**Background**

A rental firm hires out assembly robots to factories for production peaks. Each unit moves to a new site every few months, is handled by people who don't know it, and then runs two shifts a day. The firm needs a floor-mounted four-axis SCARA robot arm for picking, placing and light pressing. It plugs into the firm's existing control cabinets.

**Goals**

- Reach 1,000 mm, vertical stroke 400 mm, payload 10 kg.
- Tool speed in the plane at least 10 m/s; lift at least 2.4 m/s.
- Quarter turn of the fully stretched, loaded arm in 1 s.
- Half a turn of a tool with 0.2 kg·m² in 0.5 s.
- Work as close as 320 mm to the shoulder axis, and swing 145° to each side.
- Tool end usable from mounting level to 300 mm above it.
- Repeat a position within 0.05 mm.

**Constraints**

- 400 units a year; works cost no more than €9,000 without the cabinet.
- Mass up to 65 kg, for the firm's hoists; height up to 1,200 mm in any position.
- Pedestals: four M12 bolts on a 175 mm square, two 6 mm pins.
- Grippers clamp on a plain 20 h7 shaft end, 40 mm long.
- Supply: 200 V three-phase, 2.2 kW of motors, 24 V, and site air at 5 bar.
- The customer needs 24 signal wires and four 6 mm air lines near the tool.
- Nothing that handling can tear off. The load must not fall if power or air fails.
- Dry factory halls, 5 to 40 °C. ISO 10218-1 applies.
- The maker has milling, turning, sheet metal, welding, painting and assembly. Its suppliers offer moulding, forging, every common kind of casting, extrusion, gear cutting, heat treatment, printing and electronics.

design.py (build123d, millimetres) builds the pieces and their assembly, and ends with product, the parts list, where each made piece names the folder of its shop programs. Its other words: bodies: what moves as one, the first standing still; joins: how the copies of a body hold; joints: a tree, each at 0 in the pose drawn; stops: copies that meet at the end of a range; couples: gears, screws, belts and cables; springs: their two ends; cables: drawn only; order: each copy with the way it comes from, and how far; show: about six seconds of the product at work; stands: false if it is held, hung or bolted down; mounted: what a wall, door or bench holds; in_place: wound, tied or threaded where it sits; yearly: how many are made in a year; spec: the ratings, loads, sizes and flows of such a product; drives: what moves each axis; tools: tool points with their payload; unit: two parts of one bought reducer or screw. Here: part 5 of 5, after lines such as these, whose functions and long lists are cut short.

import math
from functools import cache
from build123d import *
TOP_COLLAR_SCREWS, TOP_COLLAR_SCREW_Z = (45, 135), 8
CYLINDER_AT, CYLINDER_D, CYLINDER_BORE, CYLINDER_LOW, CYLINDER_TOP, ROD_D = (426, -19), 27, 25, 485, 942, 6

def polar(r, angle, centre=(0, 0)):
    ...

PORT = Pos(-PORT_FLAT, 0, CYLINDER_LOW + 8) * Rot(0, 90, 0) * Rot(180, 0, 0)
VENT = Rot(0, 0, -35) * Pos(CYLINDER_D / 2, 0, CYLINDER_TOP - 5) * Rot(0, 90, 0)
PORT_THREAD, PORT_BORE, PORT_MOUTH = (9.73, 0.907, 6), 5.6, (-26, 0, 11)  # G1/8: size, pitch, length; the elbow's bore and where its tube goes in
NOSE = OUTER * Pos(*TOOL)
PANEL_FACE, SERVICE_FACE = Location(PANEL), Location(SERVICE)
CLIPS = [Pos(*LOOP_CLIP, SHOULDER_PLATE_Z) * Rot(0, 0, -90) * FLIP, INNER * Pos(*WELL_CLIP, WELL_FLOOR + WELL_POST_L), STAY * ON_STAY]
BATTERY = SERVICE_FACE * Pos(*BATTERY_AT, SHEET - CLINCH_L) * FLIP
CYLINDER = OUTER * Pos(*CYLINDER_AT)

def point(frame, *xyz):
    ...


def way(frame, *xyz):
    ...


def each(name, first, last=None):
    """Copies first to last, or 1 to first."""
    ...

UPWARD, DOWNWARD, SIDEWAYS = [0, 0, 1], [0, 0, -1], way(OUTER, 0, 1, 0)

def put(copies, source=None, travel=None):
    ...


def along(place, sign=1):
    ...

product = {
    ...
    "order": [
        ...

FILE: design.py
        {"group": "user plate", "steps": [
            put("User plate-1"), put("User signal socket-2", UPWARD, 30), put(each("Socket screw", 9, 12), UPWARD, 25), put("Socket cap-2", UPWARD, 15),
            put([*each("Air bulkhead", 6, 9), "Brake release button-1"], UPWARD, 25), put([*each("Bulkhead nut", 6, 9), "Button nut-1"], DOWNWARD, 25)]},
        put("@user plate", UPWARD, 40), put(each("User plate screw, thread lock", 2), UPWARD, 40),
        {"group": "connectors", "steps": [
            put("Connector plate-1"), put(["Motor socket-1", "Encoder socket-1", "User signal socket-1", *each("Air bulkhead", 5)], along(PANEL_FACE), 25), put(each("Socket screw", 8), along(PANEL_FACE), 25), put("Socket cap-1", along(PANEL_FACE), 15),
            put("Plate stud, thread lock-1", along(PANEL_FACE), 30), put([*each("Bulkhead nut", 5), "Bulkhead nut-10", "Earth terminal-1"], along(PANEL_FACE, -1), 25), put("Toothed washer-1", along(PANEL_FACE, -1), 25), put("Earth nut-1", along(PANEL_FACE, -1), 30)]},
        put("@connectors", along(PANEL_FACE), 70), put(each("Cover plate screw", 5, 8), along(PANEL_FACE), 60),
        {"group": "service", "steps": [
            put("Service cover-1"), put(each("Battery board standoff", 4), along(SERVICE_FACE), 12), put("Balance air regulator-1", along(SERVICE_FACE, -1), 40), put("Regulator nut-1", along(SERVICE_FACE), 35),
            put("Battery board-1", along(BATTERY), 30), put(each("Board screw", 4), along(BATTERY), 30)]},
        put("@service", along(SERVICE_FACE), 40), put(each("Cover plate screw", 9, 12), along(SERVICE_FACE), 20),
        *[{"put": [copy], "path": [[-25, 0, 0], [0, 0, -40]]} for copy in ("Earth terminal-3", "Toothed washer-3", "Earth screw-1")],
        # the clips are closed round the harness, and the covers go on last
        put("Harness clip-1", DOWNWARD, 240), put("Clip screw, thread lock-1", DOWNWARD, 250), put("Clip screw, thread lock-2", UPWARD, 70),
        put("Harness clip-2", UPWARD, 70), put("Clip screw, thread lock-3", along(CLIPS[2], -1), 70), {"put": ["Clip nut-1"], "path": [way(CLIPS[2], 0, 0, 7), [0, 0, 70]]},
        put("Bottom plate-1", DOWNWARD, 15), put(each("Cover plate screw", 4), DOWNWARD, 15),
        {"group": "hatch", "steps": [put("Hatch cover-1"), put("Harness shoe-1", UPWARD, 10), put(each("Cover plate screw", 17, 18), DOWNWARD, 15)]},
        put("@hatch", DOWNWARD, 40), put(each("Cover plate screw", 13, 16), DOWNWARD, 15), put("Shoulder cap-1", UPWARD, 15), put(each("Shoulder cap screw", 3), UPWARD, 15),
        put("Outer cover-1", UPWARD, 490), put(each("Outer cover washer", 3), UPWARD, 30), put(each("Outer cover screw", 3), UPWARD, 30), put("Breather-1", along(CYLINDER * VENT), 10),
        put("Top collar-1", UPWARD, 45), *[put(f"Collar set screw, thread lock-{k + 1}", way(NOSE, *polar(1, a), 0), 15) for k, a in enumerate(TOP_COLLAR_SCREWS)],
    ],
    "show": [
        {"move": {"lift": -250}, "seconds": 0.6}, {"move": {"lift": 0}, "seconds": 0.5},
        {"move": {"shoulder": 170, "elbow": -150, "roll": 270}, "seconds": 1.7}, {"move": {"lift": -280, "roll": 360}, "seconds": 0.7}, {"move": {"lift": 0}, "seconds": 0.6},
        {"move": {"shoulder": 0, "elbow": 0, "roll": 0}, "seconds": 1.8},
    ],
    "stands": False, "mounted": ["Base-1"],
    "spec": {"grams": 56000, "volts": 200, "watts": 2200,
             "flows": [{"of": "air", "bar": 3.5, "in": point(CYLINDER * PORT, PORT_MOUTH[0] + 2, *PORT_MOUTH[1:]), "out": point(CYLINDER, 8, 0, CYLINDER_LOW + 100), "bore": 5.5}]},
}
